We run pick-and-place units on our own assembly lines and repair them in our own workshop. We need a small two-jaw pneumatic parallel gripper that picks up light parts and always centres them. It works indoors in dry, clean air, behind guards, so a part dropped when the air fails does no harm. The jaws must move equally, and our setters must be able to shorten the stroke at both ends. The machine's own proximity switches confirm each jaw's position, so the gripper carries no electrics. Our fitters must be able to renew every wearing part at the bench with ordinary workshop tools and keep the housing.

| Need | Target or limit |
|---|---|
| Yearly volume | 500 |
| Stroke | 3 mm a jaw, 6 mm in all |
| Jaw speed | 60 mm/s |
| Payload at 6 bar | 0.25 kg, friction 0.1, safety factor 2 |
| Grip at 6 bar | 25 N at each finger, 20 mm beyond the finger face |
| Air | 3 to 8 bar, nominally 6; M5 fittings |
| Room in all jaw positions, without fingers and fittings | 80 mm along the stroke, 50 mm wide, 40 mm high |
| Mass without fingers | 450 g at most |
| Grip centre | repeats within 0.1 mm |
| Time between overhauls | 5 million grips |
| Machine plate | M4 screws on a 30 mm square; two crossed grooves, 5 mm wide, 3 mm deep, 40 mm long |
| Existing fingers | two M4 screws 12 mm apart; two 3 mm dowels 26.5 mm apart, 8.5 mm nearer the grip centre |
| Price | about €450 each |

---

**One thrust for two jaws**

The grip sets the cylinder. Holding 0.25 kg with friction 0.1 and a factor of 2 takes 0.25 × 9.81 × 2 / 0.1 = 49 N summed over both fingers, which agrees with the 25 N a finger. The structure has a harder case: at 8 bar, one jaw may touch the part first and take the whole thrust.

I could stand the cylinder upright and spread the jaws with a wedge. It might fit in 40 mm of height, but its cover would open the mounting face exactly where the two locating grooves cross, and both jaws would need inclined, ground hooks. I lay one double-acting cylinder along the stroke above the jaws instead. The mounting face stays whole and the covers sit on the end faces.

The piston rod leaves at one end and carries a yoke. A push rod runs from the yoke through the near jaw to the far jaw, so closing pulls the far jaw inward. The near jaw has to go the other way. A pinion between two racks would do it, but at a 6.2 mm radius a 3 mm stroke turns it only 28 degrees, so I would pay for teeth that never work. At this price a plain lever with two equal 6.2 mm arms does the same job. Its round heads run between parallel flanks, so the jaws move equally throughout the stroke. It tilts 14 degrees each way.

Now the bore. At 13 mm, 6 bar gives 0.6 × 132.7 = 80 N, or 71 N after an assumed 10% of drag. I estimate that the guides pass 83% and the lever 79%, so each finger gets 71 × 0.83 / (1 + 1/0.79) = 26 N. A 12 mm bore would give 22 N by the same sum, which is too little. At 8 bar the full thrust is 106 N, and I size the parts for that.

The lever is 8.6 mm wide and forked at both ends. The upper fork straddles a 3.6 mm web in the piston and the lower one straddles the push rod. With 106 N on one head, its 1.94 mm waists see about 106 × 2.5 / 2.26 = 117 MPa. To last 5 million grips it is milled from 16MnCr5, case-hardened, and ground on its bore and heads. The play is 0.02 mm at each head and 0.03 mm at the pivot, which makes 0.1 mm of lost motion at the near jaw. A grip always takes it up the same way.

The piston is turned in one piece with its 6 mm rod from stainless 420. It has a lip seal and a PTFE guide ring near each end, and a vented middle where the lever works. When opening, the yoke meets its stop 19 mm below the piston's axis with 0.8 × 105 = 84 N, so the guide rings, 27.5 mm apart, take up to 84 × 19 / 27.5 = 58 N. That is 1.9 MPa on a ring 2.4 mm wide.

**Keeping the fingers upright**

A finger force 20 mm out tries to tip the jaw. If the jaws slid on fixed rods, each bearing pair would lie within a 19.5 mm jaw, about 15.5 mm between centres. I fix the rods in the jaws and let them slide in the end walls, where the bushes are 50.6 mm apart. If the near finger takes the whole 106 N, its jaw's couple is 106 × 33.2 = 3,520 N·mm. The bushes then carry 70 N at each end, against 227 N for the short span. Shared by two rods, that is 35 / (4 × 4) = 2.2 MPa in a bush 4 mm long. At 60 mm/s this makes 0.13 MPa·m/s, light work for oil-filled sintered bronze, which bears about 1.8.

The four rods are 57 mm long, of hardened shaft steel ground to 3.96 mm. Each jaw holds one inner and one outer rod and has clearance holes for the other two.

The jaws are 42CrMo4, milled from pre-hardened bar. Aluminium would save about 50 g a jaw, but the finger threads are used often and the lever needs hard flanks in the near jaw. The mass limit has room for steel. Both jaws share one shape and differ only in how they are driven.

**A housing cut from one bar**

The body is 55 × 45 × 33 mm, milled from 6061-T6. A die casting would still need its bore, bush seats, threads and keyways machined, so at 500 a year the tool buys little. The bore and bush seats are finished in line in one set-up. A bore cut into the body itself would cost the housing once it wore, so the piston runs in a liner. This is a stainless tube 42.4 mm long, 14 mm outside and 13 mm inside, with a honed bore and openings for the lever, the pin and the grease. The cover seats run on through the body at 14 mm to take it, so the body needn't grow. It is a slip fit, with a band of low-strength anaerobic sealant and its activator at each end to hold it and keep the air in. The pivot pin passes through it and would stop it if the sealant let go.

The body's thinnest wall under air is 1 mm, between a cover seat and a keyway, with a hoop stress of 0.8 × 7 / 1 = 5.6 MPa. The liner's 0.5 mm wall would see 0.8 × 6.5 / 0.5 = 10.4 MPa even without the body round it.

The covers are turned from free-cutting brass, which also serves as the rod's bearing. Their seats are 14 mm wide, larger than the bore, and the air enters there, so no piston seal crosses an airway's edge. Each M5 port on the back face leads through a 2.5 mm drilling. At 60 mm/s the piston asks for 8 cm³/s, which is 1.6 m/s in the drilling. The hoses go to a fixed body, so they don't flex with the jaws.

A set screw in the yoke meets the end wall and limits the opening. A cap screw in each jaw limits the closing. All three can be set from outside. The moving parts weigh about 0.24 kg, so at 60 mm/s they land with 0.4 mJ and need no damper. A second screw in each jaw comes out 1.5 mm through the wall when open and sinks into it when closed; the machine's switches watch it.

Two half-lapped 5 mm keys stand 2.5 mm out of the mounting face and fit the plate's crossed grooves.

**What the fitter meets**

Assembly starts with the bushes and the liner. The shank of a 3.5 mm drill, put through the pivot's seat, lines the liner up while its sealant sets. The piston goes in from the far end, and its near seal is fitted while that groove stands out of the body, so neither seal crosses the lever's window. Then come the lever, its pivot pin and the plug behind it, the jaws, and the guide rods with their set screws. The rod cover, the yoke with its push rod, the end cover, the stops and the keys follow.

The rod seal needs the yoke and both covers off, because a driver holds the piston from the far end while the yoke's screw is turned. The piston seals need the jaws and lever out, because the lever holds the piston. The pivot pin therefore has an M2 thread to draw it by. It fits tightly over only about 3.5 mm each side. I estimate a pull of 0.6 kN, but up to 1.8 kN at the tightest fit. That is 1,800 / 2.07 = 870 MPa in the M2 screw, or 90% of the proof stress of class 12.9, and the twist of a drawing nut comes on top. Before release the pins must be sorted to their seats for a lighter fit, or take an M2.5 thread.

With the lever and piston out, a worn liner is pushed out on the bench press with a stepped drift. Two bands of sealant 5 mm wide cover 2 × π × 14 × 5 = 440 mm². At an assumed 3 MPa they let go at 1.3 kN, which is 1,300 / 8.2 = 160 MPa on the tube's narrow end face.

**Against the brief**

- Volume: 500 a year suits milling and turning from bar and needs no casting tool.
- Stroke: met at the far jaw, with 3 mm. The lever's play can take up to 0.1 mm from the near jaw; backing off the closing stops by as much restores it. The stroke can be shortened at both ends.
- Speed: the airways allow 60 mm/s; to be tested with the machine's throttles.
- Grip: 26 N by estimate, only 4% over the target; to be tested.
- Payload: 0.1 × 52 / 2 = 2.6 N against 2.45 N; it rests on the same estimate. At 3 bar it halves.
- Air: M5 ports are met. Stresses are worked at 8 bar. I expect the piston to start at about 1.5 bar after a rest; to be tested.
- Room: met. The moving parts sweep 71.9 mm of the 80 along the stroke; the width is 45.3 mm of 50 with the nameplate and the height 36 mm of 40 with the keys.
- Mass: about 400 g by estimate; to be weighed.
- Grip centre: to be tested. The near jaw's open position may vary by 0.1 mm.
- Overhaul interval: to be tested.
- Plate and finger interfaces: met. The plate gets M4 threads on a 30 mm square and keys 5 mm wide, 37.5 mm long and 2.5 mm high for its 40 mm grooves, 3 mm deep. The fingers get M4 threads 12 mm apart and 3 mm dowel holes 26.5 mm apart, 8.5 mm nearer the grip centre.
- Switching: no electrics on board. Each jaw's screw goes from 1.5 mm outside the wall to 1.5 mm inside it; that the machine's switches tell the two apart is to be tested.
- Repair: open until the pin's fit or thread is changed as above. The seals, guide rings, bushes, rods, lever, pin, liner, rod cover, piston and jaws all come out, so a worn bore costs a tube and not the housing. The bushes and the liner need a bench press. The pin's pull, the liner's push-out and its tightness are to be tested, and so is the pin's seat, which is cut in the housing and must outlast repeated pulls.
- Price: not costed; parts and assembly must be priced against the €450 before release. Bar stock, the plain lever, the shared jaw and cover shapes, and bought bushes, seals and screws serve it.

Some weak spots remain. The grip goes with the air, as there is no spring; behind the guards a dropped part does no harm. The jaws have no wipers, so the gripper must stay in dry, clean places. The stop screw's hole leaves 1.25 mm of metal at the wall's lower edge, or 0.85 mm at its chamfer, and the keyway leaves 1 mm over the liner and the cover seats, or 0.6 mm at the seats' chamfered mouths. The stop screw's head, which overhangs that chamfer and the mouths of two bush seats a little, presses on its wall with only about 106 / 20 = 5.3 MPa, and the cover seats' the mouths lie outside the covers' seals.

design.py (build123d, millimetres) builds the pieces and their assembly, and ends with product, the parts list, where each made piece names the folder of its shop programs. Its other words: bodies: what moves as one, the first standing still; joins: how the copies of a body hold; joints: a tree, each at 0 in the pose drawn; flexible: thin and springy; stops: copies that meet at the end of a range; loops: pins that close a linkage; order: each copy with the way it comes from, and how far; show: about six seconds of the product at work; stands: false if it is held, hung or bolted down; mounted: what a wall, door or bench holds; along: threaded on before the wire is fixed; part_of: the larger machine; yearly: how many are made in a year; spec: the ratings, loads, sizes and flows of such a product; aside: pushed off its place meanwhile; drives: what moves each axis; tools: tool points with their payload.

FILE: design.py
"""The piston rod pulls the far jaw through the yoke and the push rod; a lever under the piston moves the near jaw the other way.
The set screw in the yoke limits the opening, and the cap screw in each jaw the closing."""

import math

from build123d import *


# Threads, drills and edges
PITCH = {2: 0.4, 2.5: 0.45, 3: 0.5, 4: 0.7, 5: 0.8}
CLEAR = {2.5: 2.7, 3: 3.4, 4: 4.5}
DRILL_POINT = 140
EDGE = 0.4
LEAD_IN = 0.3
MOUTH = 0.2
PLAY = 0.04
GROUND_PLAY, PIVOT_PLAY = 0.02, 0.03  # between the lever's heads and their flanks, and in its bore
REAM_STOCK, REAM_ROOM = 0.1, 0.5  # the drilling under a reamed hole is so much smaller and deeper

# Body. All heights are from the finger faces.
STROKE = 3
BODY_L, BODY_W, BODY_H = 55, 45, 33
BODY_Z = 0.5
END_WALL, RECESS_H, RECESS_R = 4.5, 14, 1
END, SIDE, TOP, CEILING = BODY_L / 2, BODY_W / 2, BODY_Z + BODY_H, BODY_Z + RECESS_H
MOUNT_SQUARE = 30
MOUNT_HOLES = [(i * MOUNT_SQUARE / 2, j * MOUNT_SQUARE / 2) for i, j in ((-1, -1), (1, -1), (1, 1), (-1, 1))]
MOUNT_DEPTH = 8
GREASE_AT = (-5.3, 5.3)
GREASE_THREAD, GREASE_DEPTH, GREASE_PLUG_SUNK = 5.5, 9, 0.6

# Centring keys, half-lapped; they sit tight in P9 keyways to DIN 6885
KEY_L, KEY_W, KEY_H, KEY_R, KEY_EDGE = 37.5, 5, 5, 1, 0.3
KEYWAY_W, KEYWAY_DEPTH, KEYWAY_EDGE = KEY_W - 0.02, 2.5, 0.2
LAP_W, LAP_DEPTH = 5.6, 2.6

# Nameplate
PLATE_L, PLATE_H, PLATE_T, PLATE_R, PLATE_Z = 24, 11, 0.3, 1.2, 24.3

# Cylinder
BORE_Z = 23
BORE, BORE_LEAD = 13, 0.4
SEAT_D, SEAT_DEPTH, RAMP_ANGLE = BORE + 1, 6.3, 30  # the airways open into these wider cover seats, so the piston seals pass no edge
# Between the cover seats the same hole takes the liner, a slip fit with sealant at both ends
LINER_D, LINER_L, LINER_ROOM, LINER_GREASE = SEAT_D - 0.02, BODY_L - 2 * SEAT_DEPTH, 0.1, 2
PORT_X, PORT_Z, PORT_DEPTH = 22.5, 27.5, 6  # M5 pneumatic ports to ISO 16030, on the back
AIRWAY_D, AIRWAY_DEPTH = 2.5, 19.5
CORD, GROOVE_W, GLAND = 1.5, 2, 1.25  # the covers' static O-rings of 70 Shore nitrile, and their grooves
COVER_SEAL_ID, COVER_GROOVE_D = round(SEAT_D - 2 * CORD), SEAT_D - 2 * GLAND
LIP_GLAND, LIP_GROOVE_W = 1.5, 2.5  # the sliding seals are pneumatic lip seals, in grooves P6 and P10 to JIS B 2401
LIP_H, LIP_HEEL, LIP_T, LIP_FLARE = 2.1, 1, 0.4, 0.15  # a free lip stands LIP_FLARE into the face that it seals
PISTON_GROOVE_D = BORE - 2 * LIP_GLAND
RING_D, RING_W, RING_GAP = BORE - PLAY, 2.4, 0.8  # split guide rings, which alone touch the bore beside the seals

# Covers
COVER_D, COVER_FLATS, COVER_T, COVER_SCREWS = 26, 16, 2, 20
WASHER_D, WASHER_BORE, WASHER_T = 5.5, 3.2, 0.45
COVER_SCREW_L, COVER_THREAD = 10, 8.5
SPIGOT_D, SPIGOT_L, NOSE_D, NOSE_L = SEAT_D - PLAY, 4.5, SEAT_D - 2, 1  # the nose leaves the airway open
COVER_SEAL_AT, ROD_SEAL_AT = 1.7, 1.75  # inward from the end face

# Jaws; along a jaw, sizes are from its inner face
JAW_L, JAW_H, JAW_GAP = 19.5, 14.2, 6.5
JAW_X = JAW_GAP / 2
STOP_D, STOP_Y, STOP_Z, LOCK_X = 4, 13.5, 4, 16.2
STOP_SCREW_L, TRIP_PIN_L, STOP_THREAD = 14, 12, 10.5
TRIP_PIN_OUT = 1.5  # a trip pin rides in each jaw and comes out through the end wall, for a proximity switch
LOCK_SCREW_L, LOCK_THREAD, PAD_D, PAD_L = 5, 8, 2.4, 1.7
LOCK_DEPTH = SIDE - STOP_Y
ROD_SCREW_X, ROD_SCREW_L, ROD_SCREW_THREAD = 4.5, 6, 8.8
FINGER_X, FINGER_SCREWS, FINGER_THREAD = 12, 12, 5.3  # M4 finger threads
DOWEL_X, DOWELS, DOWEL_D, DOWEL_DEPTH = 3.5, 26.5, 3, 4.5  # holes for ISO 2338 finger dowels

# Guides: a jaw is fixed on one outer and one inner rod, and passes the other two
GUIDE_Z, GUIDE_OUTER, GUIDE_INNER = 9.5, 17.5, 9
OWN_RODS = (-GUIDE_OUTER, GUIDE_INNER)
ALL_RODS = (-GUIDE_OUTER, -GUIDE_INNER, GUIDE_INNER, GUIDE_OUTER)
GUIDE_HOLE, GUIDE_L, GUIDE_OUT = 4, 57, 2.5
GUIDE_D = GUIDE_HOLE - PLAY
PASS = 0.3  # room round a rod that only passes
NOTCH_W, NOTCH_DEPTH = 3, 0.3  # groove for a guide rod's set screw
GUIDE_NOTCH = END + GUIDE_OUT - JAW_X - ROD_SCREW_X
BUSH_SEAT, BUSH_L, BUSH_EDGE = 7, 4, 0.2  # sintered bushes to ISO 2795, s7 in an H7 seat
BUSH_D = BUSH_SEAT + 0.03

# Lever. Its heads, their seats and its pivot are hard and ground. The lost motion is 2 x (PIVOT_PLAY + GROUND_PLAY), and a grip always takes it up the same way
LEVER_ARM, LEVER_W, FORK_GAP, FORK_ROOT, HUB_R, WAIST_R = 6.2, 8.6, 5, 2.8, 2.9, 1.6
LEVER_SEAT = 4  # H6 between the flanks, in piston and jaw alike; the heads are h6
LEVER_HEAD = LEVER_SEAT - GROUND_PLAY
POCKET_X, POCKET_L, POCKET_DEPTH, POCKET_R = 4, 12, 4, 1.6
PIVOT_X, PIVOT_Z = JAW_X + POCKET_X - STROKE / 2, 19.25
PIVOT_SEAT, PIVOT_L, PULL_THREAD = 3.5, 25, 4  # a pin ground to m6 in an H7 seat
PIVOT_D = PIVOT_SEAT + 0.01
PIVOT_BORE = PIVOT_D + PIVOT_PLAY
PIVOT_Y = 9.5  # the seat fits only so far each side of the middle, which keeps the pull to draw the pin low
PIVOT_PLUG_L, PIVOT_PLUG_THREAD = 6, 8
WINDOW_L, WINDOW_W, WINDOW_R, WINDOW_TOP = 10.5, 8.9, 2.6, 19
OVER_TRAVEL = 0.35  # the lever swings freely so far past each end of the stroke, as with the stop screws backed off
LEVER_TILT, LEVER_SWING = (math.degrees(math.asin((STROKE / 2 + over) / LEVER_ARM)) for over in (0, OVER_TRAVEL))

# Piston with its rod; along it, sizes are from its closed end
PISTON_L, PISTON_D, HEAD_L, WAIST_D, GROOVE_EDGE = 41, BORE - 0.3, 9, BORE - 1, 0.15
PISTON_X = -(PISTON_L + STROKE) / 2
PISTON_SEALS, PISTON_RINGS = [(z, PISTON_L - z) for z in (3.25, 6.75)]
SEAT_AT = PIVOT_X - STROKE / 2 - PISTON_X
WEB_W, WEB_R = 3.6, 0.5  # the upright web between the lever's two seats carries the yoke's moment
FLAT_L, FLAT_BELOW, FLAT_R = 11, 0.5, 1
SLOT_W, SLOT_L, SLOT_DEPTH = 1.5, 8, 1.2

# Yoke and its rods
YOKE_W, YOKE_H, YOKE_T, YOKE_GAP, YOKE_EDGE = 8, 27.5, 6, 0.2, 0.2
YOKE_X = END + YOKE_GAP
YOKE_SCREW_HEAD, YOKE_SCREW_RIM, YOKE_SCREW_OUT, YOKE_SCREW_L = 5.7, 0.2, 0.7, 10
COUNTERSINK = YOKE_SCREW_HEAD - 2 * (YOKE_SCREW_OUT - YOKE_SCREW_RIM)
YOKE_LOCK_X = 4.2  # a set screw in the yoke's side locks the yoke screw
YOKE_LOCK_L = (YOKE_W - 3) / 2
OPENING_SCREW_L = 5
ROD_HOLE, ROD_PILOT, ROD_LEAD, ROD_EDGE, ROD_ROOT, ROD_THREAD = 6, 0.6, 0.4, 0.25, 0.5, 6.8
ROD_D = ROD_HOLE - PLAY
ROD_END = YOKE_X + COVER_T + ROD_PILOT - PISTON_X
PUSH_HOLE, PUSH_SUNK, PIN_D = 4, 0.6, 2
PUSH_D = PUSH_HOLE - PLAY
PUSH_L, PUSH_EDGE, PUSH_MOUTH, PUSH_THREAD = 45, 0.15, 0.1, 5.5
PUSH_X = YOKE_X + YOKE_T - PUSH_SUNK
PUSH_PIN = YOKE_T / 2 - PUSH_SUNK
PUSH_SEAT, PUSH_SEAT_DEPTH = PUSH_HOLE + 0.1, PUSH_L - PUSH_X - JAW_X  # a screw draws the rod's end onto this seat's floor
PUSH_SCREW_L, COUNTERBORE, COUNTERBORE_DEPTH = 12, 5, 3.5


def along_x(x, y, z, way=1):
    """A place whose own z points along x."""
    return Location((x, y, z), (0, 90 * way, 0))


def along_y(x, y, z, way=1):
    """A place whose own z points along y."""
    return Location((x, y, z), (-90 * way, 0, 0))


def under(x, y, z=0):
    """A place whose own z points down."""
    return Location((x, y, z), (180, 0, 0))


def half_section(*points):
    """A sketch of (radius, z) points, to revolve about z."""
    with BuildSketch(Plane.XZ) as section:
        with BuildLine():
            Polyline(*points, close=True)
        make_face()
    return section.sketch


def point_of(d):
    """Length of a drill's point."""
    return d / 2 / math.tan(math.radians(DRILL_POINT / 2))


def core_of(m, depth):
    """Diameter and depth of the tap drill under a thread of that depth."""
    return round(m - PITCH[m], 2), round(depth + 2 * PITCH[m], 1)


def hole(d, depth, mouth=0.0, drill=None):
    """A hole from z = 0 downward with a chamfered mouth; drill: diameter and depth of the drilling that runs on below it."""
    wall = [(0, 0), (d / 2 + mouth, 0), *([(d / 2, -mouth)] if mouth else []), (d / 2, -depth)]
    floor = [(drill[0] / 2, -depth), (drill[0] / 2, -drill[1]), (0, -drill[1] - point_of(drill[0]))] if drill else [(0, -depth)]
    with BuildPart() as room:
        revolve(half_section(*dict.fromkeys(wall + floor)), Axis.Z)
    return room.part


def tapped(m, depth, drilled=None):
    """A blind metric thread."""
    core, core_depth = core_of(m, depth)
    return hole(m, depth, MOUTH, (core, drilled or core_depth))


def cut(room, *places):
    """Takes the room out of the piece being built, at each place."""
    with Locations(*places):
        add(room, mode=Mode.SUBTRACT)


def block(length, width, height):
    """A block on z = 0 with all its edges broken."""
    with BuildPart() as blank:
        with BuildSketch() as plan:
            Rectangle(length, width)
            chamfer(plan.vertices(), EDGE)
        extrude(amount=height)
        levels = blank.edges().group_by(Axis.Z)
        chamfer(levels[0] + levels[-1], EDGE)
    return blank.part


def lever_window():
    """The lever's way from the jaw recess into the cylinder, through body and liner alike."""
    with BuildPart() as room:
        with BuildSketch(Plane.XY.offset(CEILING)):
            with Locations((PIVOT_X, 0)):
                RectangleRounded(WINDOW_L, WINDOW_W, WINDOW_R)
        extrude(amount=WINDOW_TOP - CEILING)
    return room.part


def make_body():
    with BuildPart() as body:
        with Locations((0, 0, BODY_Z)):
            add(block(BODY_L, BODY_W, BODY_H))
        # Jaw recess and crossed keyways
        with BuildSketch(Plane.XZ):
            RectangleRounded(BODY_L - 2 * END_WALL, 2 * CEILING, RECESS_R)
        extrude(amount=SIDE, both=True, mode=Mode.SUBTRACT)
        flank = [(KEYWAY_W / 2, TOP - KEYWAY_DEPTH), (KEYWAY_W / 2, TOP - KEYWAY_EDGE), (KEYWAY_W / 2 + KEYWAY_EDGE, TOP)]
        for plane in (Plane.XZ, Plane.YZ):
            with BuildSketch(plane):
                Polygon(*flank, *[(-u, z) for u, z in reversed(flank)], align=None)
            extrude(amount=END, both=True, mode=Mode.SUBTRACT)
        # Mounting threads and grease hole
        cut(tapped(4, MOUNT_DEPTH), *[(x, y, TOP) for x, y in MOUNT_HOLES])
        cut(tapped(3, GREASE_THREAD, GREASE_DEPTH), (*GREASE_AT, TOP))
        # Both ends: seat of liner and cover, cover threads, bush seats, holes for stop screw and trip pin
        for way in (1, -1):
            x = way * END
            cut(hole(SEAT_D, END, BORE_LEAD), along_x(x, 0, BORE_Z, way))
            cut(tapped(3, COVER_THREAD), *[along_x(x, s * COVER_SCREWS / 2, BORE_Z, way) for s in (1, -1)])
            cut(hole(BUSH_SEAT, END_WALL, LEAD_IN), *[along_x(x, y, GUIDE_Z, way) for y in ALL_RODS])
            cut(hole(CLEAR[4], END_WALL), *[along_x(x, s * STOP_Y, STOP_Z, way) for s in (1, -1)])
        # Ways for the push rod and, at the far end, for its screw and key
        cut(hole(PUSH_HOLE + PASS, END_WALL, LEAD_IN), along_x(END, 0, GUIDE_Z))
        cut(hole(COUNTERBORE, END_WALL, LEAD_IN), along_x(-END, 0, GUIDE_Z, -1))
        # Window for the lever, seat of its pivot, and the plug's thread, whose drilling relieves the seat
        cut(lever_window(), (0, 0, 0))
        pivot, depth = along_y(PIVOT_X, SIDE, PIVOT_Z), SIDE + PIVOT_Y
        cut(tapped(5, PIVOT_PLUG_THREAD, SIDE - PIVOT_Y), pivot)
        cut(hole(PIVOT_SEAT, depth, 0, (PIVOT_SEAT - REAM_STOCK, depth + REAM_ROOM)), pivot)
        # Ports and their airways into the ends of the bore
        ports = [along_y(s * PORT_X, SIDE, PORT_Z) for s in (1, -1)]
        cut(tapped(5, PORT_DEPTH), *ports)
        cut(hole(AIRWAY_D, AIRWAY_DEPTH, 0, (AIRWAY_D, AIRWAY_DEPTH)), *ports)
    return body.part


def make_liner():
    # Drawn in its place in the body; each end leads the piston seals in
    lead = LEAD_IN / math.tan(math.radians(RAMP_ANGLE))
    end = [(BORE / 2, LINER_L / 2 - lead), (BORE / 2 + LEAD_IN, LINER_L / 2), (LINER_D / 2, LINER_L / 2)]
    with BuildPart() as tube:
        revolve(half_section(*end, *[(r, -z) for r, z in reversed(end)]), Axis.Z)
    with BuildPart() as liner:
        with Locations(along_x(0, 0, BORE_Z)):
            add(tube.part)
        # Ways for the lever, its pivot pin and the grease
        cut(lever_window(), (0, 0, 0))
        cut(hole(PIVOT_SEAT + LINER_ROOM, 2 * BORE), along_y(PIVOT_X, BORE, PIVOT_Z))
        cut(hole(LINER_GREASE, GREASE_DEPTH), (*GREASE_AT, TOP))
    return liner.part


def jaw():
    """What both jaws share. The inner face is x = 0 and the finger face z = 0."""
    with BuildPart() as part:
        with Locations((JAW_L / 2, 0, 0)):
            add(block(JAW_L, BODY_W, JAW_H))
        # Rod holes, with a lead-in at both faces
        for x, way in ((0, -1), (JAW_L, 1)):
            cut(hole(GUIDE_HOLE, JAW_L / 2, LEAD_IN), *[along_x(x, y, GUIDE_Z, way) for y in OWN_RODS])
            cut(hole(GUIDE_HOLE + PASS, JAW_L / 2, LEAD_IN), *[along_x(x, -y, GUIDE_Z, way) for y in OWN_RODS])
        # Threads for stop screw and trip pin, each with its lock screw from the side
        for s in (1, -1):
            cut(tapped(4, STOP_THREAD), along_x(JAW_L, s * STOP_Y, STOP_Z))
            cut(tapped(3, LOCK_THREAD, LOCK_DEPTH), along_y(LOCK_X, s * SIDE, STOP_Z, s))
        # Finger face: set screws of the rods, finger threads and dowel holes
        cut(tapped(3, ROD_SCREW_THREAD), *[under(ROD_SCREW_X, y) for y in OWN_RODS])
        cut(tapped(4, FINGER_THREAD), *[under(FINGER_X, s * FINGER_SCREWS / 2) for s in (1, -1)])
        cut(hole(DOWEL_D, DOWEL_DEPTH, LEAD_IN, (DOWEL_D - REAM_STOCK, DOWEL_DEPTH + REAM_ROOM)), *[under(DOWEL_X, s * DOWELS / 2) for s in (1, -1)])
    return part.part


def make_driven_jaw():
    with BuildPart() as part:
        add(jaw())
        # Flat-bottomed seat for the push rod, and the counterbored hole of its screw
        cut(hole(PUSH_SEAT, PUSH_SEAT_DEPTH, LEAD_IN), along_x(0, 0, GUIDE_Z, -1))
        cut(hole(COUNTERBORE, COUNTERBORE_DEPTH, LEAD_IN), along_x(JAW_L, 0, GUIDE_Z))
        cut(hole(CLEAR[2.5], JAW_L), along_x(JAW_L, 0, GUIDE_Z))
    return part.part


def make_lever_jaw():
    with BuildPart() as part:
        add(jaw())
        # Way for the push rod, and pocket for the lever's lower fork
        cut(hole(PUSH_HOLE + PASS, JAW_L / 2, LEAD_IN), along_x(0, 0, GUIDE_Z, -1), along_x(JAW_L, 0, GUIDE_Z))
        with BuildSketch(Plane.XY.offset(JAW_H)):
            with Locations((POCKET_X, 0)):
                RectangleRounded(LEVER_SEAT, POCKET_L, POCKET_R)
        extrude(amount=-POCKET_DEPTH, mode=Mode.SUBTRACT)
        mouth = part.faces().sort_by(Axis.Z)[-1].inner_wires()[0]
        chamfer(mouth.edges(), EDGE)
    return part.part


def lever_outline(head=LEVER_HEAD):
    """Pivot at the origin and a round head at each end; each waist is hollowed by two circles that touch hub and head."""
    to_hub, to_head = HUB_R + WAIST_R, head / 2 + WAIST_R
    along = (to_hub**2 - to_head**2 + LEVER_ARM**2) / (2 * LEVER_ARM)
    out = math.sqrt(to_hub**2 - along**2)
    with BuildSketch() as outline:
        Circle(HUB_R)
        with PolarLocations(0, 2):
            Polygon((0, 0), (out, along), (0, LEVER_ARM), (-out, along), align=None)
        with GridLocations(0, 2 * LEVER_ARM, 1, 2):
            Circle(head / 2)
        with GridLocations(2 * out, 2 * along, 2, 2):
            Circle(WAIST_R, mode=Mode.SUBTRACT)
    return outline.sketch


def make_lever():
    with BuildPart() as lever:
        extrude(lever_outline(), amount=LEVER_W / 2, both=True, dir=(0, 0, 1))
        # Both ends are forked, to straddle the piston's web and the push rod
        with BuildSketch():
            Circle(2 * LEVER_ARM)
            Circle(FORK_ROOT, mode=Mode.SUBTRACT)
        extrude(amount=FORK_GAP / 2, both=True, mode=Mode.SUBTRACT)
        cut(hole(PIVOT_BORE, LEVER_W / 2, LEAD_IN), (0, 0, LEVER_W / 2), under(0, 0, -LEVER_W / 2))
    return lever.part


def ring_groove(outer, inner, width):
    """The room of a groove round z, centred on z = 0."""
    with BuildPart() as room:
        with BuildSketch():
            Circle(outer / 2)
            Circle(inner / 2, mode=Mode.SUBTRACT)
        extrude(amount=width / 2, both=True)
    return room.part


def piston_groove():
    """The room of a seal's or guide ring's groove with its edges broken, centred on z = 0."""
    top, half = PISTON_D / 2, LIP_GROOVE_W / 2
    flank = [(PISTON_GROOVE_D / 2, half), (top - GROOVE_EDGE, half), (top + GROOVE_EDGE, half + 2 * GROOVE_EDGE)]
    with BuildPart() as room:
        revolve(half_section(*flank, *[(r, -z) for r, z in reversed(flank)]), Axis.Z)
    return room.part


def seat_mouth():
    """The room that chamfers both edges of a lever seat; the web's face is z = 0, and the flat lies FLAT_R toward -x."""
    with BuildPart() as room:
        with BuildSketch():
            RegularPolygon(LEVER_SEAT / 2 + EDGE + FLAT_R, 4)
        extrude(amount=BORE / 2)
        fillet(room.edges().group_by(Axis.Z)[0], WEB_R)
    return room.part


def make_piston():
    # Two heads, each with a seal and a guide ring, and a vented waist between them; +x is its underside
    with BuildPart() as piston:
        with BuildSketch():
            Circle(PISTON_D / 2)
        extrude(amount=PISTON_L)
        chamfer(piston.edges().filter_by(GeomType.CIRCLE), EDGE)
        cut(piston_groove(), *[(0, 0, z) for z in PISTON_SEALS + PISTON_RINGS])
        cut(ring_groove(BORE, WAIST_D, PISTON_L - 2 * HEAD_L), (0, 0, PISTON_L / 2))
        # The rod is one piece with it, with a round root, a lead-in for its seal and the yoke screw's thread
        revolve(half_section((0, PISTON_L), (ROD_D / 2, PISTON_L), (ROD_D / 2, ROD_END - ROD_LEAD), (ROD_D / 2 - ROD_EDGE, ROD_END), (0, ROD_END)), Axis.Z)
        fillet(piston.edges().filter_by(GeomType.CIRCLE).filter_by_position(Axis.Z, PISTON_L, PISTON_L).sort_by(SortBy.RADIUS)[0], ROD_ROOT)
        cut(tapped(3, ROD_THREAD), (0, 0, ROD_END))
        # A flat that lies over the lever's hub, which clocks the piston
        with BuildSketch(Plane.XZ):
            with Locations((FLAT_BELOW + BORE / 2, SEAT_AT)):
                RectangleRounded(BORE, FLAT_L, FLAT_R)
        extrude(amount=BORE / 2, both=True, mode=Mode.SUBTRACT)
        # A seat each side of the web, for the lever's upper fork
        with BuildSketch(Plane.YZ):
            with Locations(*[(s * (WEB_W + BORE) / 2, SEAT_AT) for s in (1, -1)]):
                RectangleRounded(BORE, LEVER_SEAT, WEB_R)
        extrude(amount=BORE / 2, both=True, mode=Mode.SUBTRACT)
        # The seats' chamfered mouths lead the lever in and clear its waist
        cut(seat_mouth(), *[along_y(FLAT_BELOW + FLAT_R, s * WEB_W / 2, SEAT_AT, s) for s in (1, -1)])
        # Slot by which a driver holds it upright while the yoke screw is tightened
        with BuildSketch():
            SlotOverall(SLOT_L, SLOT_W)
        extrude(amount=SLOT_DEPTH, mode=Mode.SUBTRACT)
    return piston.part


def round_bar(d, length, edge):
    """A bar from z = 0 to -length with chamfered ends."""
    with BuildPart() as bar:
        with BuildSketch():
            Circle(d / 2)
        extrude(amount=-length)
        chamfer(bar.edges().filter_by(GeomType.CIRCLE), edge)
    return bar.part


def make_end_cover():
    # The flange lies on z = 0 and the spigot points down
    with BuildPart() as cover:
        with BuildSketch():
            Circle(COVER_D / 2)
            Rectangle(COVER_FLATS, COVER_D + 1, mode=Mode.INTERSECT)
            with GridLocations(0, COVER_SCREWS, 1, 2):
                Circle(CLEAR[3] / 2, mode=Mode.SUBTRACT)
        extrude(amount=COVER_T)
        # Spigot with a coned nose and the seal's groove
        revolve(half_section((0, 0), (SPIGOT_D / 2, 0), (SPIGOT_D / 2, NOSE_L - SPIGOT_L), (NOSE_D / 2, -SPIGOT_L), (0, -SPIGOT_L)), Axis.Z)
        cut(ring_groove(SEAT_D, COVER_GROOVE_D, GROOVE_W), (0, 0, -COVER_SEAL_AT))
    return cover.part


def make_rod_cover():
    with BuildPart() as cover:
        add(make_end_cover())
        # The rod's bearing and the groove of its seal
        cut(hole(ROD_HOLE, SPIGOT_L, LEAD_IN), under(0, 0, -SPIGOT_L))
        cut(hole(ROD_HOLE, COVER_T, MOUTH), (0, 0, COVER_T))
        with BuildSketch(Plane.XY.offset(-ROD_SEAL_AT)):
            Circle(ROD_HOLE / 2 + LIP_GLAND)
        extrude(amount=LIP_GROOVE_W / 2, both=True, mode=Mode.SUBTRACT)
    return cover.part


def make_yoke():
    # Its back is x = 0; heights as on the body
    with BuildPart() as yoke:
        with BuildSketch(Plane.YZ):
            with Locations((0, BODY_Z + YOKE_H / 2)):
                Rectangle(YOKE_W, YOKE_H)
        extrude(amount=YOKE_T)
        chamfer(yoke.faces().sort_by(Axis.X)[-1].edges(), YOKE_EDGE)
        # Step that clears the cover
        with BuildSketch(Plane.YZ):
            with Locations((0, CEILING)):
                Rectangle(YOKE_W, YOKE_H, align=(Align.CENTER, Align.MIN))
        extrude(amount=COVER_T, mode=Mode.SUBTRACT)
        cut(hole(CLEAR[3], YOKE_T, (COUNTERSINK - CLEAR[3]) / 2), along_x(YOKE_T, 0, BORE_Z))
        cut(hole(2.5, YOKE_W / 2, LEAD_IN), along_y(YOKE_LOCK_X, -YOKE_W / 2, BORE_Z, -1))
        cut(hole(PUSH_HOLE, YOKE_T / 2, LEAD_IN), along_x(YOKE_T, 0, GUIDE_Z), along_x(0, 0, GUIDE_Z, -1))
        cut(hole(4, YOKE_T, MOUTH), along_x(YOKE_T, 0, STOP_Z))
        cut(hole(PIN_D, YOKE_W, MOUTH), along_y(YOKE_T / 2, -YOKE_W / 2, GUIDE_Z, -1))
        # Pilot for the piston rod
        cut(hole(ROD_HOLE, ROD_PILOT), along_x(COVER_T, 0, BORE_Z, -1))
    return yoke.part


def make_push_rod():
    with BuildPart() as rod:
        with BuildSketch():
            Circle(PUSH_D / 2)
        extrude(amount=-PUSH_L)
        chamfer(rod.edges().sort_by(Axis.Z)[-1], LEAD_IN)
        # The end that bears in the jaw keeps a broad face round its thread
        chamfer(rod.edges().sort_by(Axis.Z)[0], PUSH_EDGE)
        cut(hole(2.5, PUSH_THREAD, PUSH_MOUTH, core_of(2.5, PUSH_THREAD)), under(0, 0, -PUSH_L))
        cut(hole(PIN_D, PUSH_HOLE), along_y(0, PUSH_HOLE / 2, -PUSH_PIN))
    return rod.part


def make_guide_rod():
    with BuildPart() as rod:
        add(round_bar(GUIDE_D, GUIDE_L, LEAD_IN))
        cut(ring_groove(GUIDE_HOLE, GUIDE_D - 2 * NOTCH_DEPTH, NOTCH_W), (0, 0, -GUIDE_NOTCH))
    return rod.part


def make_pivot_pin():
    # Once the plug is out, its M2 thread draws it from the seat, which frees lever and piston
    with BuildPart() as pin:
        add(round_bar(PIVOT_D, PIVOT_L, LEAD_IN))
        cut(tapped(2, PULL_THREAD), (0, 0, 0))
    return pin.part


def make_bush():
    with BuildPart() as bush:
        add(round_bar(BUSH_D, BUSH_L, BUSH_EDGE))
        cut(hole(GUIDE_HOLE, BUSH_L / 2, LEAD_IN), (0, 0, 0), under(0, 0, -BUSH_L))
    return bush.part


def make_lock_pad():
    # Lies within the lock screw's thread, and spares the thread that it clamps
    with BuildPart() as pad:
        with BuildSketch():
            Circle(PAD_D / 2)
        extrude(amount=PAD_L)
    return pad.part


def make_centring_key():
    with BuildPart() as key:
        with BuildSketch():
            RectangleRounded(KEY_L, KEY_W, KEY_R)
        extrude(amount=KEY_H / 2, both=True)
        levels = key.edges().group_by(Axis.Z)
        chamfer(levels[0] + levels[-1], KEY_EDGE)
        with BuildSketch(Plane.XY.offset(KEY_H / 2)):
            Rectangle(LAP_W, 2 * KEY_W)
        extrude(amount=-LAP_DEPTH, mode=Mode.SUBTRACT)
    return key.part


def make_nameplate():
    with BuildPart() as plate:
        with BuildSketch():
            RectangleRounded(PLATE_L, PLATE_H, PLATE_R)
        extrude(amount=PLATE_T)
    return plate.part


def hex_socket(across_flats, depth):
    """A key's socket from z = 0 downward."""
    with BuildPart() as room:
        with BuildSketch():
            RegularPolygon(across_flats / 2, 6, major_radius=False)
        extrude(amount=-depth)
    return room.part


def make_cap_screw(d, length):
    """ISO 4762 with a straight knurl on its head."""
    head_h, (head_d, key, knurls) = d, {2.5: (4.5, 2, 24), 3: (5.5, 2.5, 30), 4: (7, 3, 36)}[d]
    with BuildPart() as screw:
        with BuildSketch():
            Circle(head_d / 2)
        extrude(amount=head_h)
        chamfer(screw.edges().sort_by(Axis.Z)[-1], 0.09 * d)
        with BuildSketch():
            with PolarLocations(head_d / 2, knurls):
                Rectangle(0.22, 0.22, rotation=45)
        extrude(amount=0.8 * head_h, mode=Mode.SUBTRACT)
        with BuildSketch():
            Circle(d / 2)
        extrude(amount=-length)
        chamfer(screw.edges().sort_by(Axis.Z)[0], 0.12 * d)
        cut(hex_socket(key, 0.55 * d), (0, 0, head_h))
    return screw.part


def make_cover_washer():
    """Ribbed safety washer for an M3 cap screw, as pressed flat."""
    with BuildPart() as washer:
        with BuildSketch():
            Circle(WASHER_D / 2)
            Circle(WASHER_BORE / 2, mode=Mode.SUBTRACT)
        extrude(amount=WASHER_T)
    return washer.part


def make_set_screw(d, length):
    """ISO 4026 with a flat point."""
    with BuildPart() as screw:
        with BuildSketch():
            Circle(d / 2)
        extrude(amount=-length)
        chamfer(screw.edges().sort_by(Axis.Z)[0], 0.12 * d)
        chamfer(screw.edges().sort_by(Axis.Z)[-1], 0.06 * d)
        cut(hex_socket(d / 2, d / 2), (0, 0, 0))
    return screw.part


def make_yoke_screw():
    """DIN 7991 M3; its top is z = 0."""
    head, shank, tip = YOKE_SCREW_HEAD / 2, 3 / 2, 0.3
    with BuildPart() as screw:
        revolve(half_section((0, 0), (head, 0), (head, -YOKE_SCREW_RIM), (shank, shank - head - YOKE_SCREW_RIM),
                             (shank, tip - YOKE_SCREW_L), (shank - tip, -YOKE_SCREW_L), (0, -YOKE_SCREW_L)), Axis.Z)
        cut(hex_socket(2, 1.2), (0, 0, 0))
    return screw.part


def make_yoke_pin():
    # Grooved pin to ISO 8740: the three raised grooves that grip its hole are drawn plain
    with BuildPart() as pin:
        with Locations((0, 0, YOKE_W)):
            add(round_bar(PIN_D, YOKE_W, PIN_D / 10))
    return pin.part


def make_o_ring(bore):
    with BuildPart() as ring:
        Torus((bore + CORD) / 2, CORD / 2)
    return ring.part


def make_lip_seal(bore):
    """Y-section packing, centred on z = 0; its lips open toward +z, the pressure side."""
    middle, top = (bore + LIP_GLAND) / 2, LIP_H / 2
    heel, lip = LIP_GLAND / 2 - LIP_FLARE, LIP_GLAND / 2 + LIP_FLARE
    side = [(heel, -top), (heel, LIP_HEEL - top), (lip, top - LIP_FLARE), (lip - LIP_FLARE, top), (lip - LIP_T, top), (heel - LIP_T, LIP_HEEL - top)]
    with BuildPart() as seal:
        revolve(half_section(*[(middle + r, z) for r, z in side], *[(middle - r, z) for r, z in reversed(side)]), Axis.Z)
    return seal.part


def make_guide_ring():
    # Slit on the slant, to open over the piston's head
    with BuildPart() as ring:
        add(ring_groove(RING_D, PISTON_GROOVE_D, RING_W))
        with BuildSketch(Plane.XZ):
            Rectangle(RING_GAP, 2 * RING_W, rotation=45)
        extrude(amount=BORE, mode=Mode.SUBTRACT)
    return ring.part


if __name__ == "__main__":
    NEAR, FAR = Location(), Rot(0, 0, 180)
    ENDS = (NEAR, FAR)  # the far end repeats the near end's screws, stops and bushes, turned half round
    bush, guide_rod, key, pad, washer = make_bush(), make_guide_rod(), make_centring_key(), make_lock_pad(), make_cover_washer()
    cover_screw, stop_screw = make_cap_screw(3, COVER_SCREW_L), make_cap_screw(4, STOP_SCREW_L)
    cover_seal, piston_seal, guide_ring = make_o_ring(COVER_SEAL_ID), make_lip_seal(PISTON_GROOVE_D), make_guide_ring()
    trip_pin, lock_screw, rod_screw = make_set_screw(4, TRIP_PIN_L), make_set_screw(3, LOCK_SCREW_L), make_set_screw(3, ROD_SCREW_L)
    KEY_Z = TOP - KEYWAY_DEPTH + KEY_H / 2
    PAD_Y = STOP_Y + STOP_D / 2

    assembly = Compound(children=[
        Location() * make_body(),  # Body-1
        Location() * make_liner(),  # Liner-1
        *[end * along_x(END - BUSH_EDGE, y, GUIDE_Z) * bush for end in ENDS for y in ALL_RODS],  # Bush
        Location((0, 0, KEY_Z), (0, 0, 90)) * key,  # Centring key-1
        under(0, 0, KEY_Z) * key,  # Centring key-2
        along_y(0, -SIDE, PLATE_Z, -1) * make_nameplate(),  # Nameplate-1
        Location((*GREASE_AT, TOP - GREASE_PLUG_SUNK)) * make_set_screw(3, 4),  # Grease plug-1
        along_x(END, 0, BORE_Z) * make_rod_cover(),  # Rod cover-1
        FAR * along_x(END, 0, BORE_Z) * make_end_cover(),  # End cover-1
        *[end * along_x(END + COVER_T, s * COVER_SCREWS / 2, BORE_Z) * washer for end in ENDS for s in (-1, 1)],  # Cover washer
        *[end * along_x(END + COVER_T + WASHER_T, s * COVER_SCREWS / 2, BORE_Z) * cover_screw for end in ENDS for s in (-1, 1)],  # Cover screw
        *[end * along_x(END - COVER_SEAL_AT, 0, BORE_Z) * cover_seal for end in ENDS],  # Cover seal
        along_x(END - ROD_SEAL_AT, 0, BORE_Z, -1) * make_lip_seal(ROD_HOLE),  # Rod seal-1
        along_x(PISTON_X, 0, BORE_Z) * make_piston(),  # Piston-1
        *[along_x(PISTON_X + z, 0, BORE_Z, way) * piston_seal for z, way in zip(PISTON_SEALS, (-1, 1))],  # Piston seal
        *[along_x(PISTON_X + z, 0, BORE_Z) * guide_ring for z in PISTON_RINGS],  # Guide ring
        Location((YOKE_X, 0, 0)) * make_yoke(),  # Yoke-1
        along_x(YOKE_X + YOKE_T + YOKE_SCREW_OUT, 0, BORE_Z) * make_yoke_screw(),  # Yoke screw-1
        along_y(YOKE_X + YOKE_LOCK_X, -YOKE_W / 2, BORE_Z, -1) * make_set_screw(2.5, YOKE_LOCK_L),  # Yoke lock screw-1
        along_y(YOKE_X + YOKE_T / 2, -YOKE_W / 2, GUIDE_Z) * make_yoke_pin(),  # Yoke pin-1
        along_x(END + OPENING_SCREW_L, 0, STOP_Z) * make_set_screw(4, OPENING_SCREW_L),  # Opening screw-1
        along_x(PUSH_X, 0, GUIDE_Z) * make_push_rod(),  # Push rod-1
        FAR * along_x(JAW_X + JAW_L - COUNTERBORE_DEPTH, 0, GUIDE_Z) * make_cap_screw(2.5, PUSH_SCREW_L),  # Push rod screw-1
        Location((PIVOT_X, 0, PIVOT_Z), (0, -LEVER_TILT, 0)) * Rot(90, 0, 0) * make_lever(),  # Lever-1
        along_y(PIVOT_X, PIVOT_L - PIVOT_Y, PIVOT_Z) * make_pivot_pin(),  # Pivot pin-1
        along_y(PIVOT_X, PIVOT_L - PIVOT_Y + PIVOT_PLUG_L, PIVOT_Z) * make_set_screw(5, PIVOT_PLUG_L),  # Pivot plug-1
        Location((JAW_X, 0, 0)) * make_lever_jaw(),  # Lever jaw-1
        FAR * Location((JAW_X, 0, 0)) * make_driven_jaw(),  # Driven jaw-1
        *[end * along_x(END + GUIDE_OUT, y, GUIDE_Z) * guide_rod for end in ENDS for y in OWN_RODS],  # Guide rod
        *[end * under(JAW_X + ROD_SCREW_X, y, GUIDE_Z - GUIDE_D / 2 + NOTCH_DEPTH - ROD_SCREW_L) * rod_screw for end in ENDS for y in OWN_RODS],  # Rod screw
        *[end * along_x(END + STROKE, -STOP_Y, STOP_Z) * stop_screw for end in ENDS],  # Stop screw
        *[end * along_x(END + TRIP_PIN_OUT, STOP_Y, STOP_Z) * trip_pin for end in ENDS],  # Trip pin
        *[end * along_y(JAW_X + LOCK_X, s * PAD_Y, STOP_Z, s) * pad for end in ENDS for s in (-1, 1)],  # Lock pad
        *[end * along_y(JAW_X + LOCK_X, s * (PAD_Y + PAD_L + LOCK_SCREW_L), STOP_Z, s) * lock_screw for end in ENDS for s in (-1, 1)],  # Lock screw
    ])


def copies(name, *numbers):
    return [f"{name}-{n}" for n in numbers]


def put(names, way, travel):
    return {"put": names, "from": way, "travel": travel}


RIGHT, LEFT, BACK, FRONT, ABOVE, BELOW = [1, 0, 0], [-1, 0, 0], [0, 1, 0], [0, -1, 0], [0, 0, 1], [0, 0, -1]
BLACK = "blackened steel"
SEAL_FITTING = END - BORE_LEAD + LIP_GROOVE_W / 2 - PISTON_X - PISTON_SEALS[1]
ARM_RISE = LEVER_ARM * math.cos(math.radians(LEVER_TILT))

THREADLOCKED = [("Opening screw-1", "Yoke-1"), ("Yoke screw-1", "Piston-1"), ("Yoke lock screw-1", "Yoke-1"), ("Push rod screw-1", "Push rod-1"),
                ("Grease plug-1", "Body-1"), ("Pivot plug-1", "Body-1"),
                *[(name, "Lever jaw-1") for name in copies("Rod screw", 1, 2)], *[(name, "Driven jaw-1") for name in copies("Rod screw", 3, 4)]]

# Air: 3 to 8 bar, nominally 6, from a 5/2 valve on the carrying machine, whose exhaust throttles set the speed.
# The far port closes the jaws and the near port opens them. After a rest the piston starts at about 1.5 bar.
# The gripper has no electrics; the machine's proximity switches sense the trip pins.
WORKING_BAR, HIGHEST_BAR = 6, 8
NEWTONS_A_BAR = 0.1 * math.pi * BORE**2 / 4
SEAL_DRAG = 0.1  # the share of the thrust that lip seals, guide rings and rod bearing take; an estimate
RATED, PEAK = (int(bar * NEWTONS_A_BAR * (1 - SEAL_DRAG)) for bar in (WORKING_BAR, HIGHEST_BAR))
FINGER_L, JAW_FORCE = 20, 25  # N at each finger, so far out, when closing at the working pressure, after the guides' and the lever's friction

product = {
    "name": "Two-jaw pneumatic parallel gripper, 6 mm stroke",
    "yearly": 500,
    "pieces": {
        "Body": {"folder": "body", "material": "aluminium 6061-T6", "finish": "aluminium"},
        "Liner": {"folder": "liner", "material": "stainless steel 304", "finish": "stainless steel"},
        "Lever jaw": {"folder": "lever_jaw", "material": "alloy steel 42CrMo4", "finish": BLACK},
        "Driven jaw": {"folder": "driven_jaw", "material": "alloy steel 42CrMo4", "finish": BLACK},
        "Guide rod": {"folder": "guide_rod", "material": "hardened shaft steel", "finish": "steel"},
        "Bush": {"bought": f"oil-filled sintered bush ISO 2795 {GUIDE_HOLE}x{BUSH_SEAT}x{BUSH_L}", "material": "sintered bronze", "finish": "#4a4032 bronze"},
        "Piston": {"folder": "piston", "material": "stainless steel 420", "finish": "stainless steel"},
        "Rod cover": {"folder": "rod_cover", "material": "brass C360", "finish": "brass"},
        "End cover": {"folder": "end_cover", "material": "brass C360", "finish": "brass"},
        "Yoke": {"folder": "yoke", "material": "steel C45", "finish": BLACK},
        "Push rod": {"folder": "push_rod", "material": "stainless steel 303", "finish": "stainless steel"},
        "Lever": {"folder": "lever", "material": "case-hardening steel 16MnCr5", "finish": "steel"},
        "Pivot pin": {"folder": "pivot_pin", "material": "case-hardening steel 16MnCr5", "finish": "steel"},
        "Centring key": {"folder": "centring_key", "material": "steel C45", "finish": BLACK},
        "Lock pad": {"folder": "lock_pad", "material": "brass C360", "finish": "brass"},
        "Nameplate": {"folder": "nameplate", "material": "aluminium 5052-H32", "finish": "#38383a paint"},
        "Cover screw": {"bought": f"ISO4762 M3x{COVER_SCREW_L}", "finish": BLACK},
        "Cover washer": {"bought": f"ribbed safety washer S3, {WASHER_BORE} x {WASHER_D} x {WASHER_T}", "material": "spring steel", "finish": BLACK},
        "Stop screw": {"bought": f"ISO4762 M4x{STOP_SCREW_L}", "finish": BLACK},
        "Trip pin": {"bought": f"ISO4026 M4x{TRIP_PIN_L}", "finish": BLACK},
        "Opening screw": {"bought": f"ISO4026 M4x{OPENING_SCREW_L}", "finish": BLACK},
        "Lock screw": {"bought": f"ISO4026 M3x{LOCK_SCREW_L}", "finish": BLACK},
        "Rod screw": {"bought": f"ISO4026 M3x{ROD_SCREW_L}", "finish": BLACK},
        "Push rod screw": {"bought": f"ISO4762 M2.5x{PUSH_SCREW_L}", "finish": BLACK},
        "Yoke lock screw": {"bought": f"ISO4026 M2.5x{YOKE_LOCK_L}", "finish": BLACK},
        "Pivot plug": {"bought": f"ISO4026 M5x{PIVOT_PLUG_L}", "finish": BLACK},
        "Grease plug": {"bought": "ISO4026 M3x4", "finish": "steel"},
        "Yoke screw": {"bought": f"countersunk socket screw DIN 7991 M3x{YOKE_SCREW_L}", "material": "steel", "finish": "zinc steel", "grams": 0.6,
                       "threads": [{"male": True, "d": 3, "pitch": PITCH[3], "from": [0, 0, -1.7], "to": [0, 0, -YOKE_SCREW_L]}]},
        "Yoke pin": {"bought": f"grooved pin ISO 8740 {PIN_D}x{YOKE_W}", "material": "steel", "finish": "steel"},
        "Piston seal": {"bought": f"pneumatic lip seal, Y packing {PISTON_GROOVE_D:g}x{BORE}x{LIP_H}", "material": "rubber NBR", "finish": "black rubber"},
        "Guide ring": {"bought": f"split piston guide ring {PISTON_GROOVE_D:g}x{BORE}x{RING_W}, carbon-filled PTFE", "material": "PTFE", "finish": "#55504a plastic", "flexible": True},
        "Cover seal": {"bought": f"ORING {COVER_SEAL_ID}x{CORD}", "material": "rubber NBR"},
        "Rod seal": {"bought": f"pneumatic lip seal, Y packing {ROD_HOLE}x{ROD_HOLE + 2 * LIP_GLAND:g}x{LIP_H}", "material": "rubber NBR", "finish": "black rubber"},
    },
    "bodies": {
        "housing": ["Body-1"],
        "piston and far jaw": ["Piston-1", *copies("Piston seal", 1, 2), *copies("Guide ring", 1, 2),
                               "Yoke-1", "Yoke screw-1", "Yoke lock screw-1", "Yoke pin-1", "Opening screw-1",
                               "Push rod-1", "Push rod screw-1", "Driven jaw-1", *copies("Guide rod", 3, 4), *copies("Rod screw", 3, 4),
                               "Stop screw-2", "Trip pin-2", *copies("Lock pad", 3, 4), *copies("Lock screw", 3, 4)],
        "lever": ["Lever-1"],
        "near jaw": ["Lever jaw-1", *copies("Guide rod", 1, 2), *copies("Rod screw", 1, 2), "Stop screw-1", "Trip pin-1",
                     *copies("Lock pad", 1, 2), *copies("Lock screw", 1, 2)],
    },
    "joins": [
        *[[name, "Body-1", "press"] for name in [*copies("Bush", *range(1, 9)), *copies("Centring key", 1, 2), "Pivot pin-1"]],
        ["Yoke pin-1", "Yoke-1", "press"],
        ["Yoke pin-1", "Push rod-1", "press"],
        ["Nameplate-1", "Body-1", "glue"],
        ["Liner-1", "Body-1", "glue"],
        *[[name, part, "glue"] for name, part in THREADLOCKED],
    ],
    "joints": [
        {"name": "grip", "type": "slide", "on": "housing", "moves": "piston and far jaw", "at": [0, 0, BORE_Z], "axis": RIGHT, "range": [0, STROKE]},
        {"name": "lever", "type": "hinge", "on": "housing", "moves": "lever", "at": [PIVOT_X, 0, PIVOT_Z], "axis": BACK, "range": [0, 2 * LEVER_TILT]},
        {"name": "near jaw", "type": "slide", "on": "housing", "moves": "near jaw", "at": [0, GUIDE_INNER, GUIDE_Z], "axis": LEFT, "range": [0, STROKE]},
    ],
    "loops": [
        {"type": "slot", "between": ["piston and far jaw", "lever"], "at": [PIVOT_X - STROKE / 2, 0, PIVOT_Z + ARM_RISE], "axis": BACK, "along": ABOVE},
        {"type": "slot", "between": ["near jaw", "lever"], "at": [PIVOT_X + STROKE / 2, 0, PIVOT_Z - ARM_RISE], "axis": BACK, "along": ABOVE},
    ],
    "stops": [
        {"joint": "grip", "at": 0, "between": ["Opening screw-1", "Body-1"]},
        {"joint": "grip", "at": STROKE, "between": ["Stop screw-2", "Body-1"]},
        {"joint": "near jaw", "at": STROKE, "between": ["Stop screw-1", "Body-1"]},
    ],
    # The ratings are for closing; opening has 15 N less at 6 bar, for the rod's area
    "drives": [{"joint": "grip", "by": ["Body-1", "Piston-1"], "rated": RATED, "peak": PEAK, "speed": 60}],
    # The load is held between the user's fingers; the tool point stands on a finger face
    "tools": [{"on": "Driven jaw-1", "at": [-JAW_X - FINGER_X, 0, 0], "payload_kg": 0.25}],
    "order": [
        {"put": ["Body-1"]},
        put(copies("Bush", 1, 2, 3, 4), RIGHT, 10),
        put(copies("Bush", 5, 6, 7, 8), LEFT, 10),
        put(["Liner-1"], LEFT, 50),
        {"group": "piston", "steps": [
            {"put": ["Piston-1"]},
            put(["Guide ring-1"], LEFT, 12),
            put(["Guide ring-2"], RIGHT, 24),
            put(["Piston seal-1"], LEFT, 8)]},
        put(["@piston"], LEFT, 62),
        # The piston is pushed on until its near groove stands out of the body, so that neither seal crosses the window
        {**put(["Piston seal-2"], RIGHT, 28), "aside": {name: [SEAL_FITTING, 0, 0] for name in ["Piston-1", "Piston seal-1", *copies("Guide ring", 1, 2)]}},
        put(["Lever-1"], BELOW, 30),
        put(["Pivot pin-1"], BACK, 35),
        put(["Pivot plug-1"], BACK, 10),
        put(["Lever jaw-1", "Driven jaw-1"], BELOW, 20),
        put(copies("Guide rod", 1, 2), RIGHT, 60),
        put(copies("Guide rod", 3, 4), LEFT, 60),
        put(copies("Rod screw", 1, 2, 3, 4), BELOW, 12),
        {"group": "rod cover", "steps": [
            {"put": ["Rod cover-1"]},
            put(["Rod seal-1"], LEFT, 8),
            put(["Cover seal-1"], LEFT, 8)]},
        put(["@rod cover"], RIGHT, 12),
        {"group": "yoke", "steps": [
            {"put": ["Yoke-1"]},
            put(["Push rod-1"], LEFT, 10),
            put(["Yoke pin-1"], FRONT, 12),
            put(["Opening screw-1"], RIGHT, 10)]},
        put(["@yoke"], RIGHT, 50),
        put(["Yoke screw-1"], RIGHT, 12),
        # The lock screw goes in before the cover screw beside it; in service a key reaches it with the jaws closed
        put(["Yoke lock screw-1"], FRONT, 8),
        put(copies("Cover washer", 1, 2), RIGHT, 10),
        put(copies("Cover screw", 1, 2), RIGHT, 18),
        put(["Push rod screw-1"], LEFT, 22),
        {"group": "end cover", "steps": [
            {"put": ["End cover-1"]},
            put(["Cover seal-2"], RIGHT, 8)]},
        put(["@end cover"], LEFT, 12),
        put(copies("Cover washer", 3, 4), LEFT, 6),
        put(copies("Cover screw", 3, 4), LEFT, 14),
        put(["Stop screw-1", "Trip pin-1"], RIGHT, 18),
        put(["Stop screw-2", "Trip pin-2"], LEFT, 18),
        put(copies("Lock pad", 1, 4), FRONT, 10),
        put(copies("Lock screw", 1, 4), FRONT, 10),
        put(copies("Lock pad", 2, 3), BACK, 10),
        put(copies("Lock screw", 2, 3), BACK, 10),
        put(["Grease plug-1"], ABOVE, 8),
        put(["Centring key-1"], ABOVE, 8),
        put(["Centring key-2"], ABOVE, 8),
        put(["Nameplate-1"], FRONT, 8),
    ],
    "show": [
        {"move": {"grip": STROKE}, "seconds": 1},
        {"move": {"grip": STROKE}, "seconds": 0.6},
        {"move": {"grip": 0}, "seconds": 1},
        {"move": {"grip": STROKE}, "seconds": 0.5},
        {"move": {"grip": STROKE}, "seconds": 0.6},
        {"move": {"grip": 0}, "seconds": 0.5},
        {"move": {"grip": STROKE}, "seconds": 0.8},
        {"move": {"grip": 0}, "seconds": 1},
    ],
    "stands": False,
    "mounted": ["Body-1"],
    "part_of": "pick-and-place unit",
    "spec": {
        "size": [69, BODY_W, 36],
        "grams": 400,
        "mates": [["Body-1", "M4"], ["Body-1", f"holes {MOUNT_SQUARE}"], ["Body-1", "M5"], ["Lever jaw-1", "M4"], ["Driven jaw-1", "M4"]],
        "work": [{"drive": "grip", "by": "fluid", "out": "near jaw", "travel": STROKE, "newtons": JAW_FORCE, "rated": RATED}],
        "loads": [{"in": "Body-1", "bar": HIGHEST_BAR}, {"joint": "grip", "newtons": int(HIGHEST_BAR * NEWTONS_A_BAR)},
                  *[{"on": name, "newtons": PEAK / 2, "way": [s, 0, 0], "at": [s * (JAW_X + FINGER_X), 0, -FINGER_L]}
                    for name, s in (("Lever jaw-1", 1), ("Driven jaw-1", -1))]],
        "flows": [{"of": "air", "bar": WORKING_BAR, "in": [s * PORT_X, SIDE - 1, PORT_Z], "out": [s * PORT_X, 0, BORE_Z + 4], "bore": 2} for s in (1, -1)],
    },
}
